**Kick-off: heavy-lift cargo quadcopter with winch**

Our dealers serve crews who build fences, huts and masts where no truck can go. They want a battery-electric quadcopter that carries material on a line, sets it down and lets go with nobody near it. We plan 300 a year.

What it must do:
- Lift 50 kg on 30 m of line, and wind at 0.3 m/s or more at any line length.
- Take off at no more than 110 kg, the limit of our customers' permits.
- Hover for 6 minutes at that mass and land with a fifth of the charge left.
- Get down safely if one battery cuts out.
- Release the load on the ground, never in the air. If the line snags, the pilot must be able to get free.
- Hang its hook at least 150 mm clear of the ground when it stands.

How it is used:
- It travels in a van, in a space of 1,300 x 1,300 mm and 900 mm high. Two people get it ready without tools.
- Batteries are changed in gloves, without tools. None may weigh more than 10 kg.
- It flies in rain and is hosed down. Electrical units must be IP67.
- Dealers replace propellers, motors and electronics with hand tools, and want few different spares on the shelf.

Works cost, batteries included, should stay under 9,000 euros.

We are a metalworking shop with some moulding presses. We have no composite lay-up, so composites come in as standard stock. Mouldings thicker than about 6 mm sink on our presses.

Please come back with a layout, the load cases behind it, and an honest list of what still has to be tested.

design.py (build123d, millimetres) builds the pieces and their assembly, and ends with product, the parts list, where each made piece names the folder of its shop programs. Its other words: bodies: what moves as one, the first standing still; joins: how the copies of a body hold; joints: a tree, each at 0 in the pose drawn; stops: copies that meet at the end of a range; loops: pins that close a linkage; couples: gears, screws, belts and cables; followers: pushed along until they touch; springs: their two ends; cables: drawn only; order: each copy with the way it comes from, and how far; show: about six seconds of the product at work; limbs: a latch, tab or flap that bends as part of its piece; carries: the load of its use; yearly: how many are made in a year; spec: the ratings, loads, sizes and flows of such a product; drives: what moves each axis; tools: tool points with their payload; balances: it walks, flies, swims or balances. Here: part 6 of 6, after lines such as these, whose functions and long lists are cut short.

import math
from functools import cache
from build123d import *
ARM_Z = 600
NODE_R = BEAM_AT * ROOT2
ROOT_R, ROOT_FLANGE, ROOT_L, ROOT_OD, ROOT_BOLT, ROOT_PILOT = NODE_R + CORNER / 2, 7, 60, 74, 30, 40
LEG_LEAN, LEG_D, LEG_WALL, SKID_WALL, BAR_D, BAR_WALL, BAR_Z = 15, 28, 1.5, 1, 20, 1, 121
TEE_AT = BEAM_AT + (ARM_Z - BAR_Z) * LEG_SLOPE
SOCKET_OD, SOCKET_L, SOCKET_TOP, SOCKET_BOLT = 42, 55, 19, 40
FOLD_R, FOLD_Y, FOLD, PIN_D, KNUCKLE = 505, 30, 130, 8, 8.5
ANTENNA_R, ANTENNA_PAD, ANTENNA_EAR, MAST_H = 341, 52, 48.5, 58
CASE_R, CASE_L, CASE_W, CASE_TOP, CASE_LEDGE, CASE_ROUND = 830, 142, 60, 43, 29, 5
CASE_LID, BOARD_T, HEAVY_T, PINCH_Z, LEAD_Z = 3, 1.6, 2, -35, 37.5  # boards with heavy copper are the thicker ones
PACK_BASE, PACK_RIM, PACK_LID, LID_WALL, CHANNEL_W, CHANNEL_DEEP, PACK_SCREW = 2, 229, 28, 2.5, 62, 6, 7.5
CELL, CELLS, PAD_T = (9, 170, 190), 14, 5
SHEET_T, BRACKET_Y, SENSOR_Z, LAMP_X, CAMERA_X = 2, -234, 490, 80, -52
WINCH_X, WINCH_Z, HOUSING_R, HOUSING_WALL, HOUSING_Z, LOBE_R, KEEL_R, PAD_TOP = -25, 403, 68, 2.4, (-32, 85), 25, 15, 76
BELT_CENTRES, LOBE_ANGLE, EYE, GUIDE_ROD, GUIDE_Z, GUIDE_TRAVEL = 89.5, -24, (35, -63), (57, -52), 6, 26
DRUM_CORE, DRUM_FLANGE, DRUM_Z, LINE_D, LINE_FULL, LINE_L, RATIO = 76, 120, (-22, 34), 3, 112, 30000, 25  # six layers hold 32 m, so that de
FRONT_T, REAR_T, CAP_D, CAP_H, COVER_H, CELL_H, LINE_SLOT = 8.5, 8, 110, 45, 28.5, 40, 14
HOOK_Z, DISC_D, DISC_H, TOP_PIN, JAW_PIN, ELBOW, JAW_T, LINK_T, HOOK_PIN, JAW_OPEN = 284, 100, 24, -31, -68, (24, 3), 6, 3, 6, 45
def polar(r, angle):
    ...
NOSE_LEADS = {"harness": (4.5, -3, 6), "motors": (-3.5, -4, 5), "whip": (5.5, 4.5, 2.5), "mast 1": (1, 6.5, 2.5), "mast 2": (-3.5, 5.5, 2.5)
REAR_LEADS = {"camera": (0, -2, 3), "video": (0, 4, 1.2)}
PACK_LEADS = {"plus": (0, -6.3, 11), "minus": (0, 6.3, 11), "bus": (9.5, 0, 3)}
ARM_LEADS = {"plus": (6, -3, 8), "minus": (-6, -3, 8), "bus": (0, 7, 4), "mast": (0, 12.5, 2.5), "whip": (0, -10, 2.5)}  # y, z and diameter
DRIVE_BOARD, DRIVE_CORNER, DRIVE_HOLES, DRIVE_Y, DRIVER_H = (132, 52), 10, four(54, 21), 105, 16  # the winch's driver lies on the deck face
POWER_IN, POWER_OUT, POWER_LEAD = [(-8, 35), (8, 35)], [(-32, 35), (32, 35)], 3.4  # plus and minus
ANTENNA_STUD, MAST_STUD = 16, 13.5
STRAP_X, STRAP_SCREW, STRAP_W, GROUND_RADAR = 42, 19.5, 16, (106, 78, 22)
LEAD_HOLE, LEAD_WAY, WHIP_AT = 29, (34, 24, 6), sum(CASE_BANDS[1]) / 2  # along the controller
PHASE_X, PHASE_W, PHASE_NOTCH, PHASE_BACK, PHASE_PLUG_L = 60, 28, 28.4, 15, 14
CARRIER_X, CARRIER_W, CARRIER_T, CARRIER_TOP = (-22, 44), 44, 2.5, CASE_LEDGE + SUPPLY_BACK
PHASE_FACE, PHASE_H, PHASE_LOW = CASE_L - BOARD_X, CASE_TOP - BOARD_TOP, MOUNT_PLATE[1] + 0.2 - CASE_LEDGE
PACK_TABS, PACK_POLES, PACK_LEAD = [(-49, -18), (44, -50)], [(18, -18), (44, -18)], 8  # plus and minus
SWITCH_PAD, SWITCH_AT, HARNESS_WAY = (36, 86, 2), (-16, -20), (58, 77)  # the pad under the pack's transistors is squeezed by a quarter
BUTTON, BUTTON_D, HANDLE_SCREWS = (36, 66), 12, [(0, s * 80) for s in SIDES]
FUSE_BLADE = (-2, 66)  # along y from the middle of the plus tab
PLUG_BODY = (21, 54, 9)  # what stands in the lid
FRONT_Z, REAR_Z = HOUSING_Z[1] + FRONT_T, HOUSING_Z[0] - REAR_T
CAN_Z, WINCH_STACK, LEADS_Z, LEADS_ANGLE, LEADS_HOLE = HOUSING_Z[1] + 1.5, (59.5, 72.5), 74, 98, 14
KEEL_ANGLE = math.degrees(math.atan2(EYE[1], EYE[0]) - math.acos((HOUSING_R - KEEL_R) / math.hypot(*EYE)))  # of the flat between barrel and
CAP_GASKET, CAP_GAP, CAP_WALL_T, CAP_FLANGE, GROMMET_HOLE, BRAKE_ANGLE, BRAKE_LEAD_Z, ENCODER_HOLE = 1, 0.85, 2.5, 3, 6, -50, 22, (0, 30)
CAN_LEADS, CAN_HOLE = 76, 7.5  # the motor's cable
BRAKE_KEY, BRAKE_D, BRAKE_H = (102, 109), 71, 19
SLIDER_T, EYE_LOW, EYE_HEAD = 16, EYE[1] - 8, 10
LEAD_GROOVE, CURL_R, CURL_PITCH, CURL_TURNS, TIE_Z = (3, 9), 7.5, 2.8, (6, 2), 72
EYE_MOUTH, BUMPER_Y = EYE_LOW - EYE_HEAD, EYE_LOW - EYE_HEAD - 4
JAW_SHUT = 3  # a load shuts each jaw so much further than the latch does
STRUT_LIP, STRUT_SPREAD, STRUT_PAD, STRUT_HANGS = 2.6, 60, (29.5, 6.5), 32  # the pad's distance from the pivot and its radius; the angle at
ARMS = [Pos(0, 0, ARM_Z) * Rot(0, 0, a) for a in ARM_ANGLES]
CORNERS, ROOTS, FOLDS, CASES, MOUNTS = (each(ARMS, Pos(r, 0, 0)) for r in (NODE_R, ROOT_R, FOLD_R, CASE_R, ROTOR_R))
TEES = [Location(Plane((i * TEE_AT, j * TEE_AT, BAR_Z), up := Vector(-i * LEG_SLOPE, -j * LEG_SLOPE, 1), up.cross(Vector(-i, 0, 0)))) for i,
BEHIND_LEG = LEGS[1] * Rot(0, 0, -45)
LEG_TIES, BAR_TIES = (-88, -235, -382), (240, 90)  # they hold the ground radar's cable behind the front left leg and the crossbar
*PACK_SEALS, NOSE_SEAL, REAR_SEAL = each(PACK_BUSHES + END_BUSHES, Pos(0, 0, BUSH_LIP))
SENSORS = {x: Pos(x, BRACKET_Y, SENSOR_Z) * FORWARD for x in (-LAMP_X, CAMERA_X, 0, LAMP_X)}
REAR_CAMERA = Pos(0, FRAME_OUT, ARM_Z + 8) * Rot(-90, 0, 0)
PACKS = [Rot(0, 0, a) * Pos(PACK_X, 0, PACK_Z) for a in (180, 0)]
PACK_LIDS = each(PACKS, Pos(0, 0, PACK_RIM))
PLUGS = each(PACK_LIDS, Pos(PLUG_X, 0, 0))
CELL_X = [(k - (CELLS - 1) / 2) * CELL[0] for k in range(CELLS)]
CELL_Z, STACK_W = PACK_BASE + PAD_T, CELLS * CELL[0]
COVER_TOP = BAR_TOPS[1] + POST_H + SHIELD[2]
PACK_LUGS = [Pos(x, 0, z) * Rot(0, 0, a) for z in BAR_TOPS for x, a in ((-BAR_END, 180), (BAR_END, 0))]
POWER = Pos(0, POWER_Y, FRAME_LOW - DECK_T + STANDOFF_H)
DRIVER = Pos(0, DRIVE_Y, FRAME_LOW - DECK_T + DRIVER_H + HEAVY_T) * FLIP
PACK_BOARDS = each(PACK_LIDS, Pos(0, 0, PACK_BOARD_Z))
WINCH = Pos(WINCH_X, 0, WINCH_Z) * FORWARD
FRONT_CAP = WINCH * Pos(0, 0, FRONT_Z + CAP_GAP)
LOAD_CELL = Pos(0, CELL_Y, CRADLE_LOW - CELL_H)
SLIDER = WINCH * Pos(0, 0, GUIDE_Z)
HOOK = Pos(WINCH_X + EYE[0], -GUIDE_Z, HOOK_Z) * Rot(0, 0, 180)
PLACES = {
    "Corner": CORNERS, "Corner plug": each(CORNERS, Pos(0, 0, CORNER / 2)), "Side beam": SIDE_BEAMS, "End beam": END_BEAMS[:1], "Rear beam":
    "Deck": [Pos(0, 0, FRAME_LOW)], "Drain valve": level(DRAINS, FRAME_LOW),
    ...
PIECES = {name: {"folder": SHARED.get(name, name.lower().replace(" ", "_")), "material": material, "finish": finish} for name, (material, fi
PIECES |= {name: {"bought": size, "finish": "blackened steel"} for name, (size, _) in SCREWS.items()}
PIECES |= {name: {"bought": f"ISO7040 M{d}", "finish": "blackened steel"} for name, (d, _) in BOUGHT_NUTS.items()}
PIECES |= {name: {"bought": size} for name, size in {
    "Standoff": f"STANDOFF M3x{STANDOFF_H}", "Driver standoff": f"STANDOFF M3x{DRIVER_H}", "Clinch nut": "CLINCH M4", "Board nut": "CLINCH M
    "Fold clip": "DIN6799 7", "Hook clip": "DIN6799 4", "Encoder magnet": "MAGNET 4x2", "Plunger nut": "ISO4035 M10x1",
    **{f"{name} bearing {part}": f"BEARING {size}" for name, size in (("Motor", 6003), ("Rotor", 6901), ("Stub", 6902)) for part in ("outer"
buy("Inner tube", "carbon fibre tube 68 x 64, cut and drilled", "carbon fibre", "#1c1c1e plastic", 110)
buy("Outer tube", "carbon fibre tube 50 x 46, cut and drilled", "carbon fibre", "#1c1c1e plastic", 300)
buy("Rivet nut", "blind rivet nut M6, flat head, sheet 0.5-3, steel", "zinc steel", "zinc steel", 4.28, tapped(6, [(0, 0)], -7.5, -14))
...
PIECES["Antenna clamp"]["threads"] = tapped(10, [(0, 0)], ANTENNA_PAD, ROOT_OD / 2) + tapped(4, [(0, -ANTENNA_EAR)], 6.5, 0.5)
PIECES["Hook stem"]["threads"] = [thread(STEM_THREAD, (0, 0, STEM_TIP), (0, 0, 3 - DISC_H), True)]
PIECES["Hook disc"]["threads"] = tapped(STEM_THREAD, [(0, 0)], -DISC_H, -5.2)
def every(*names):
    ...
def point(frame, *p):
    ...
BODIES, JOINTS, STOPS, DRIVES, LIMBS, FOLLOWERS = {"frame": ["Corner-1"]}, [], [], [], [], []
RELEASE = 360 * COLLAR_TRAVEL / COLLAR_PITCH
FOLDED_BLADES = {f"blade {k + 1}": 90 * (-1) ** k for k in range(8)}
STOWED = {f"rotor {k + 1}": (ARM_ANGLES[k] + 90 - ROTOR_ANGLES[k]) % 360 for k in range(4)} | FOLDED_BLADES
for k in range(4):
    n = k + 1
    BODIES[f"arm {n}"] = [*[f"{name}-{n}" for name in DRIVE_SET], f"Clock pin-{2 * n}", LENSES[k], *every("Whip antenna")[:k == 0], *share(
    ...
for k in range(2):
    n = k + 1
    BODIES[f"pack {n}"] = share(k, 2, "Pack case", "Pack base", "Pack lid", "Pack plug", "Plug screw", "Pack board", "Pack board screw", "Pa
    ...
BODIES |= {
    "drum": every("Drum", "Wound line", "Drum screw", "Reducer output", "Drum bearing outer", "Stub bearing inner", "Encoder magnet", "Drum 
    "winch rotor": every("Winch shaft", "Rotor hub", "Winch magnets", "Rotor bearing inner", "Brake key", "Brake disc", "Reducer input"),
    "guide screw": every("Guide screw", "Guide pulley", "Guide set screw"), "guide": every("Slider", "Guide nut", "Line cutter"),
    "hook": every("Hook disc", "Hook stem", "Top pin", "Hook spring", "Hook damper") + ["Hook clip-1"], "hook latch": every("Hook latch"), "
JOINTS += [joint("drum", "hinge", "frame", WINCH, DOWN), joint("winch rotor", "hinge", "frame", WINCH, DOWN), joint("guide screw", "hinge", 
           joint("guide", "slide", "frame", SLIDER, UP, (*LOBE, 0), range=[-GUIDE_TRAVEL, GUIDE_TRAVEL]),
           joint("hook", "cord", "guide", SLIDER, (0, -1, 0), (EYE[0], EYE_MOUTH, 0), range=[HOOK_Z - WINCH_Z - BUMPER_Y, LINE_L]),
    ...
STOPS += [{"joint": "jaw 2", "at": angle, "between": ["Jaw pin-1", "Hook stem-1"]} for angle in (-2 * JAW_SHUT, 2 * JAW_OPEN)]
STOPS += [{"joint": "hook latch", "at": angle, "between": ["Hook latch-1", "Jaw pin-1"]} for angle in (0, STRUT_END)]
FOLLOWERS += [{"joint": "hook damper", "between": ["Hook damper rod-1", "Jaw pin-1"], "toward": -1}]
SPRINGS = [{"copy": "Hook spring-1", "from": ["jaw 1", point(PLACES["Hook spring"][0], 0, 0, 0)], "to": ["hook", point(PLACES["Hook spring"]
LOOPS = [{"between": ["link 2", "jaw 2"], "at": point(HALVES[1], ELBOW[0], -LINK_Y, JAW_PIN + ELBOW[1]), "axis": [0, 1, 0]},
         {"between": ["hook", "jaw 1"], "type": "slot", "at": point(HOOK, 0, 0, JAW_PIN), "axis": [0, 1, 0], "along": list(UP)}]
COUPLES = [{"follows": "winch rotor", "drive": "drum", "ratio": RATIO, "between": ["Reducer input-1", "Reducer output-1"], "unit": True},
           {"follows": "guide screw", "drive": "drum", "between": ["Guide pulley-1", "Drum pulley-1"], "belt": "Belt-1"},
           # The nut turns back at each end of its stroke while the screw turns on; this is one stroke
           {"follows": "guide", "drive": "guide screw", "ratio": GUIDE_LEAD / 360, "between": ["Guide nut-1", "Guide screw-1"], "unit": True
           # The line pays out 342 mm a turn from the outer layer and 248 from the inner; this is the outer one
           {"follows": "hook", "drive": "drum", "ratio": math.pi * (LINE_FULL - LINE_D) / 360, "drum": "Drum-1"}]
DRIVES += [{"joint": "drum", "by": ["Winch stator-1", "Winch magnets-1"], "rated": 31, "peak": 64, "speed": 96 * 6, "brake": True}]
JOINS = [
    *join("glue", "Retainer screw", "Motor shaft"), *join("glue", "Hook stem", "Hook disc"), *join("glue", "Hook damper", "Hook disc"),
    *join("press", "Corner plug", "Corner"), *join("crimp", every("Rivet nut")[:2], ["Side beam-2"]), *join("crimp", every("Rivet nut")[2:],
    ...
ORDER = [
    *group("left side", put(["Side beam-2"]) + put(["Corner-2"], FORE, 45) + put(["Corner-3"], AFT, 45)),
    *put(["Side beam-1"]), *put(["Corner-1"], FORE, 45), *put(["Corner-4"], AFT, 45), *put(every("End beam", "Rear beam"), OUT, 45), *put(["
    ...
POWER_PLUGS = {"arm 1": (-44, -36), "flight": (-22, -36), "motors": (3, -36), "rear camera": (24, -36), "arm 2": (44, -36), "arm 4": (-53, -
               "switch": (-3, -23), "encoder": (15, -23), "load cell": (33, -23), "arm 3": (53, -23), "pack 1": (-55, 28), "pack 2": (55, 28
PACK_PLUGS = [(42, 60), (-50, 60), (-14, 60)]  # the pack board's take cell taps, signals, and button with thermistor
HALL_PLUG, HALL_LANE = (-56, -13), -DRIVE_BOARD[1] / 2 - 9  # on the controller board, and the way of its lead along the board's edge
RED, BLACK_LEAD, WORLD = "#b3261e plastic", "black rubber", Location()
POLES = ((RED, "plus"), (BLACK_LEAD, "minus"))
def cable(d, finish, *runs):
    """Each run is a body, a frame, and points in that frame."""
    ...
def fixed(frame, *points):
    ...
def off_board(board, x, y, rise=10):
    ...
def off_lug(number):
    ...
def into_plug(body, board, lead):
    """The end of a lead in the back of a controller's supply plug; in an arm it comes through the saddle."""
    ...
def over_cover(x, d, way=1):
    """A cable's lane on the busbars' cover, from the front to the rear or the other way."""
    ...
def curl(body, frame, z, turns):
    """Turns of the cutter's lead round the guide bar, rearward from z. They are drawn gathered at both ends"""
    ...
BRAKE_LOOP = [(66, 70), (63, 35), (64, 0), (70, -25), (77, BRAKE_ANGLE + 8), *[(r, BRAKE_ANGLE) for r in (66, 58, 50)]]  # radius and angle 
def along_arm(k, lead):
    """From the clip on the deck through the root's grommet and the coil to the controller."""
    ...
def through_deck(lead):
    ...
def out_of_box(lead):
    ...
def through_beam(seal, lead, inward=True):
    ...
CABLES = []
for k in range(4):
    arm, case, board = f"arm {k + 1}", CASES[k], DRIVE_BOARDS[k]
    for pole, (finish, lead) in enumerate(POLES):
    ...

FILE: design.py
for k, side in enumerate((-1, 1)):
    pack, board, tab_z, way_up = f"pack {k + 1}", PACK_BOARDS[k], CELL_Z + CELL[2] + 8, [(*HARNESS_WAY, z) for z in (6, -8)]
    for pole, (finish, lead) in enumerate(POLES):
        (x, y), blades = PACK_POLES[pole], (-15, 15)[pole]
        CABLES += [cable(11, finish, through_beam(PACK_SEALS[k], PACK_LEADS[lead]), fixed(PACK_LUGS[2 * pole + k], (34, 0, 6.1), (22, 0, 6.1))),
                   # Inside the pack the leads are insulated flat braids of 35 mm2.
                   cable(4, finish, (pack, PACKS[k], (CELL_X[-pole], (FUSE_BLADE[1] - 50, -45)[pole], tab_z + 1 - pole)), (pack, board, (*PACK_TABS[pole], -10), (*PACK_TABS[pole], 0))),
                   cable(4, finish, (pack, board, (x, y, HEAVY_T), (x - 10, y + 14 * pole, 13), (x - 18, y + 14 * pole, 14), (-56, blades, 13), (-68, blades, 7)), (pack, PLUGS[k], (PLUG_BODY[0] / 2, blades, 5)))]
    CABLES += [cable(2, BLACK_LEAD, (pack, board, (*PACK_PLUGS[2], HEAVY_T), (PACK_PLUGS[2][0] + 8, 62, 10), (24, 65, 8)), (pack, PACK_LIDS[k], (*BUTTON, PACK_LID - 16))),
               cable(1.5, "white", (pack, board, (PACK_PLUGS[2][0] + 2, PACK_PLUGS[2][1], HEAVY_T), (0, 74, 9), (48, 80, 9), *way_up, (56, 50, -14)), (pack, PLACES["Thermistor"][k], (0, 14, 10), (0, 3, 1.5))),
               cable(1.5, "white", (pack, board, (*PACK_PLUGS[0], HEAVY_T), (50, 66, 10), *[(x + 2, y - 5, z) for x, y, z in way_up]), (pack, PACKS[k], (54, 45, tab_z + 1))),
               cable(2.5, BLACK_LEAD, (pack, board, (*PACK_PLUGS[1], HEAVY_T), (-52, 54, 12), (-54, 48, 15), (-58, 14, 19), (-66, 2, 10)), (pack, PLUGS[k], (PLUG_BODY[0] / 2, 0, 5))),
               cable(3, BLACK_LEAD, through_beam(PACK_SEALS[k], PACK_LEADS["bus"]), fixed(WORLD, (side * 130, -40, ARM_Z + 24), (side * 90, -70, ARM_Z + 22)),
                     fixed(POWER, (*POWER_PLUGS[pack], 22), (*POWER_PLUGS[pack], BOARD_T)))]
for pole, (finish, lead) in enumerate(POLES):
    (x, y), out = POWER_IN[pole], POWER_OUT[pole]
    CABLES += [cable(4.5, finish, off_lug(5 * pole + 4), fixed(POWER, (x * 0.7, y + 14, 20 + 20 * pole), (x, y, 8), (x, y, BOARD_T))),
               cable(4.5, finish, off_board(POWER, *out, 30), fixed(WORLD, (out[0] * 0.7 - 14, -58, COVER_TOP - 3)), over_cover(-40 + 8 * pole, 4.5),
                     fixed(WORLD, (-70 - 6 * pole, 74 + 4 * pole, COVER_TOP - 2 + 6 * pole), (-79 - 6 * pole, 92 + 6 * pole, ARM_Z + 23)), into_plug("frame", DRIVER, lead))]
CABLES += [
    cable(4, BLACK_LEAD, off_board(POWER, *POWER_PLUGS["driver"], 25), fixed(WORLD, (30, -62, COVER_TOP - 4)), over_cover(-16, 4), fixed(WORLD, (-62, 82, COVER_TOP - 10), (-76, 97, ARM_Z + 14)),
          into_plug("frame", DRIVER, "bus")),
    cable(6, BLACK_LEAD, fixed(DRIVER, *[(PHASE_FACE + PHASE_PLUG_L + x, 0, LEAD_Z - CASE_LEDGE) for x in (0, 10)]), fixed(WORLD, (106, 122, ARM_Z - 16), (88, 140, ARM_Z + 8), (50, 110, ARM_Z + 32)),
          over_cover(12, 6, -1), fixed(WORLD, (4, -60, COVER_TOP + 10), (-22, -92, ARM_Z + 32), (-50, -110, ARM_Z + 18)),
          through_deck("motor"), fixed(WINCH, (-30, 112, 85), *[(*polar(r, LEADS_ANGLE), CAN_LEADS - 0.4 * (r > 50)) for r in (80, 60, 48, 40.3)])),
    cable(2, BLACK_LEAD, fixed(DRIVER, *[(PHASE_FACE + PHASE_PLUG_L + x, y, LEAD_Z - CASE_LEDGE + z) for x, y, z in ((0, -5, 0), (7, -9, 1), (11, -19, 3), (5, -31, 5))],
                               *[(x, HALL_LANE, DRIVER_H - 2) for x in (78, 50, 0, -24)], *[(HALL_PLUG[0] + x, HALL_PLUG[1] + y, HEAVY_T + z) for x, y, z in ((20, -15, 12), (11, -5, 12), (3, -1, 8), (0, 0, 0))])),
    cable(3, BLACK_LEAD, off_board(POWER, *POWER_PLUGS["brake"], 18), through_deck("brake"),
          fixed(FRONT_CAP, (-22, 105, BRAKE_LEAD_Z), *[(*polar(r, a), BRAKE_LEAD_Z) for r, a in BRAKE_LOOP], (*polar(BRAKE_D / 2, BRAKE_ANGLE), BRAKE_H - 5))),
    cable(2.5, BLACK_LEAD, off_board(POWER, *POWER_PLUGS["cutter"], 18), through_deck("cutter"),
          fixed(WINCH, (-26, 112, 81), *[(*polar(r, LEADS_ANGLE), LEADS_Z - 3.2) for r in (80, 62)], *[(*polar(r, a), z) for r, a, z in ((51, 75, 70), (49, 40, 72), (53, 5, 76), (63, -24, 81))],
                *[(GUIDE_ROD[0], GUIDE_ROD[1] + 5.25, TIE_Z + z) for z in (4, -2)]),
          curl("frame", WINCH, TIE_Z - 5, CURL_TURNS[0]), curl("guide", SLIDER, SLIDER_T / 2 + 2 + CURL_TURNS[1] * CURL_PITCH, CURL_TURNS[1]),
          ("guide", SLIDER, (45, -51, SLIDER_T / 2 + 2), (EYE[0], -58, SLIDER_T / 2 + 2), (EYE[0], -64, SLIDER_T / 2), (EYE[0], EYE_LOW + 4, 5))),

    cable(3, BLACK_LEAD, off_board(POWER, *POWER_PLUGS["switch"], 18), through_deck("switch"),
          fixed(WINCH, (-58, 85, 80), *[(*polar(HOUSING_R + 6, a), 30) for a in (160, 195, 230)], (*polar(HOUSING_R + 4, KEEL_ANGLE), GUIDE_Z + 12)), fixed(PLACES["Hook switch"][0], (-10, 0, 4))),
    cable(3, BLACK_LEAD, off_board(POWER, *POWER_PLUGS["encoder"], 18), through_deck("encoder"),
          fixed(WINCH, (-45, 105, 75), (-12, 88, -40), *[(0, y, REAR_Z - COVER_H + z) for y, z in ((68, -10), (40, -13), (ENCODER_HOLE[1], -4), (ENCODER_HOLE[1], 5), (21, 11), (11, 4.5))])),
    cable(3, BLACK_LEAD, off_board(POWER, *POWER_PLUGS["load cell"], 18), through_deck("load cell"), fixed(LOAD_CELL, (-62, -55, 30), (-35, -5, 17), (-17, 0, 17))),
    cable(LINE_D, "#55565a plastic", ("guide", SLIDER, (EYE[0], -44, 0), (EYE[0], EYE_MOUTH, 0)), ("hook", HOOK, (0, 0, 0), (0, 0, TOP_PIN + HOOK_PIN / 2))),
    cable(3, BLACK_LEAD, off_board(POWER, *POWER_PLUGS["rear camera"], 25), fixed(WORLD, (30, -96, COVER_TOP)), over_cover(36, 3), fixed(WORLD, (30, 120, ARM_Z + 18)), through_beam(REAR_SEAL, REAR_LEADS["camera"], False),
          fixed(REAR_CAMERA, (24, 0, 15), (14, 0, 17))),
    *[cable(d, BLACK_LEAD, out_of_box(lead), through_beam(NOSE_SEAL, NOSE_LEADS[lead]), fixed(POWER, (POWER_PLUGS[plug][0] - 4, -42, 22), (*POWER_PLUGS[plug], BOARD_T)))
      for lead, plug, d in (("harness", "flight", 6), ("motors", "motors", 5))],
    *[cable(3, BLACK_LEAD, out_of_box(lead), fixed(WORLD, (side * 44, -246, 612), (side * 84, -214, 626), (side * 84, -211, 640))) for lead, side in (("radio", -1), ("receiver", 1))],
    *[cable(3, BLACK_LEAD, out_of_box(lead), fixed(WORLD, (x / 3, -219, 555), (x / 3, -218, 530)), fixed(place, (-x / 8, 6, -20), (0, 0, -9), (0, 0, 0)))
      for (x, place), lead in zip(SENSORS.items(), ("lamp 1", "camera", "radar", "lamp 2"))],
    cable(1.2, BLACK_LEAD, fixed(SENSORS[CAMERA_X], (2.2, 0, 0), (2.2, 0, -9), (10, 6, -22)), fixed(WORLD, (-22, -218, 530), (-22, -219, 555), (-62, -226, 605), (-74, -214, 626), (-74, -211, 640))),
    cable(1.2, BLACK_LEAD, fixed(REAR_CAMERA, (14, -4, 17), (24, -4, 15)), through_beam(REAR_SEAL, REAR_LEADS["video"]), fixed(WORLD, (22, 110, ARM_Z + 36), (24, 70, COVER_TOP + 9)),
          over_cover(26, 1.2, -1), fixed(WORLD, (24, -62, COVER_TOP + 9), (-14, -120, ARM_Z + 36)),
          through_beam(NOSE_SEAL, NOSE_LEADS["video"], False), fixed(WORLD, (-48, -223, 620), (-88, -217, 626), (-94, -211, 640))),
    cable(3, BLACK_LEAD, out_of_box("ground radar"), fixed(WORLD, (31, -219, 555), (32, -218, 533), (48, -207, 527), (85, -186, 548), (140, -174, 555)),
          fixed(BEHIND_LEG, (-24, -14, -22), (-23, 0, -38), (-23, 0, -SOCKET_L), *[(-LEG_D / 2 - 1.5, 0, z) for z in (LEG_TIES[0] + 6, LEG_TIES[0] - 12, *LEG_TIES[1:], LEG_TIES[2] - 30)]),
          fixed(TEES[1], (42, 2, -19), (20, 5, -18.6), (7, 20, -17), (9, 36, -15), (12.5, 49, -15)),
          fixed(WORLD, *[(x, BAR_D / 2 + 1.5 - TEE_AT, BAR_Z) for x in (BAR_TIES[0] + 6, BAR_TIES[0] - 12, BAR_TIES[1] + 12, BAR_TIES[1] - 4)], (66, 13 - TEE_AT, 104), (GROUND_RADAR[0] / 2, 13 - TEE_AT, 100))),
    *[cable(2.5, BLACK_LEAD, fixed(WORLD, (96 + 10 * k, -209, 640), (92 + 8 * k, -214, 626), (-10, -220, 616 + 3 * k)), through_beam(NOSE_SEAL, NOSE_LEADS[f"mast {k + 1}"]),
            fixed(ARMS[k], *[(r, *ARM_LEADS["mast"][:2]) for r in (NODE_R - 70, ROOT_R - 10, ROOT_R + 10)], (ANTENNA_R - 9, 0, 17), *[(ANTENNA_R, 0, z) for z in (30, ROOT_OD / 2 + 2, ANTENNA_PAD, ANTENNA_PAD + MAST_H - ANTENNA_STUD)])) for k in range(2)],
    cable(2.5, BLACK_LEAD, fixed(WORLD, (-104, -209, 640), (-98, -214, 626), (-50, -220, 614)), through_beam(NOSE_SEAL, NOSE_LEADS["whip"]), *along_arm(0, "whip"),
          ("arm 1", CASES[0], *[(x, 12, -15) for x in (CARRIER_X[0] - 10, CARRIER_X[0], CARRIER_X[1] - 8, CARRIER_X[1])], (WHIP_AT - 4, 2, -14), (WHIP_AT, 0, -20), (WHIP_AT, 0, -26))),
]


def spun(turns):
    """All rotors at their stowed angle, so many turns on; neighbours turn opposite ways."""
    return {f"rotor {k + 1}": STOWED[f"rotor {k + 1}"] - 360 * turns * (-1) ** k for k in range(4)}


SHOW = [{"move": {**spun(1), "jaw 2": -2 * JAW_SHUT}, "seconds": 0.5, "steady": True}, {"move": {**spun(2), "hook latch": STRUT_HANGS}, "seconds": 0.5, "steady": True},
        {"move": {**spun(4), "drum": 140}, "seconds": 1, "steady": True}, {"move": {**spun(5), "jaw 2": 2 * JAW_OPEN}, "seconds": 0.5, "steady": True},
        {"move": {**spun(7), "drum": 0}, "seconds": 1, "steady": True}, {"move": spun(8), "seconds": 0.7},
        {"move": {**FOLDED_BLADES, **{f"collar {k + 1}": RELEASE for k in range(4)}}, "seconds": 0.9}, {"move": {f"arm {k + 1}": FOLD for k in range(4)}, "seconds": 1.6}]

product = {
    "name": "Heavy-lift cargo quadcopter with winch", "yearly": 300, "pieces": PIECES, "bodies": BODIES, "joins": JOINS, "joints": JOINTS, "stops": STOPS, "loops": LOOPS, "couples": COUPLES,
    "limbs": LIMBS, "followers": FOLLOWERS, "springs": SPRINGS,
    "drives": DRIVES, "cables": CABLES, "order": ORDER, "balances": True, "tools": [{"on": "Jaw-1", "at": point(HOOK, 0, 0, JAW_PIN - 40), "payload_kg": 50}],
    "show": SHOW, "carries": [{"on": every("Jaw"), "newtons": 490}],
    "spec": {"grams": 50000, "volts": 51.8, "ip": 67},
}
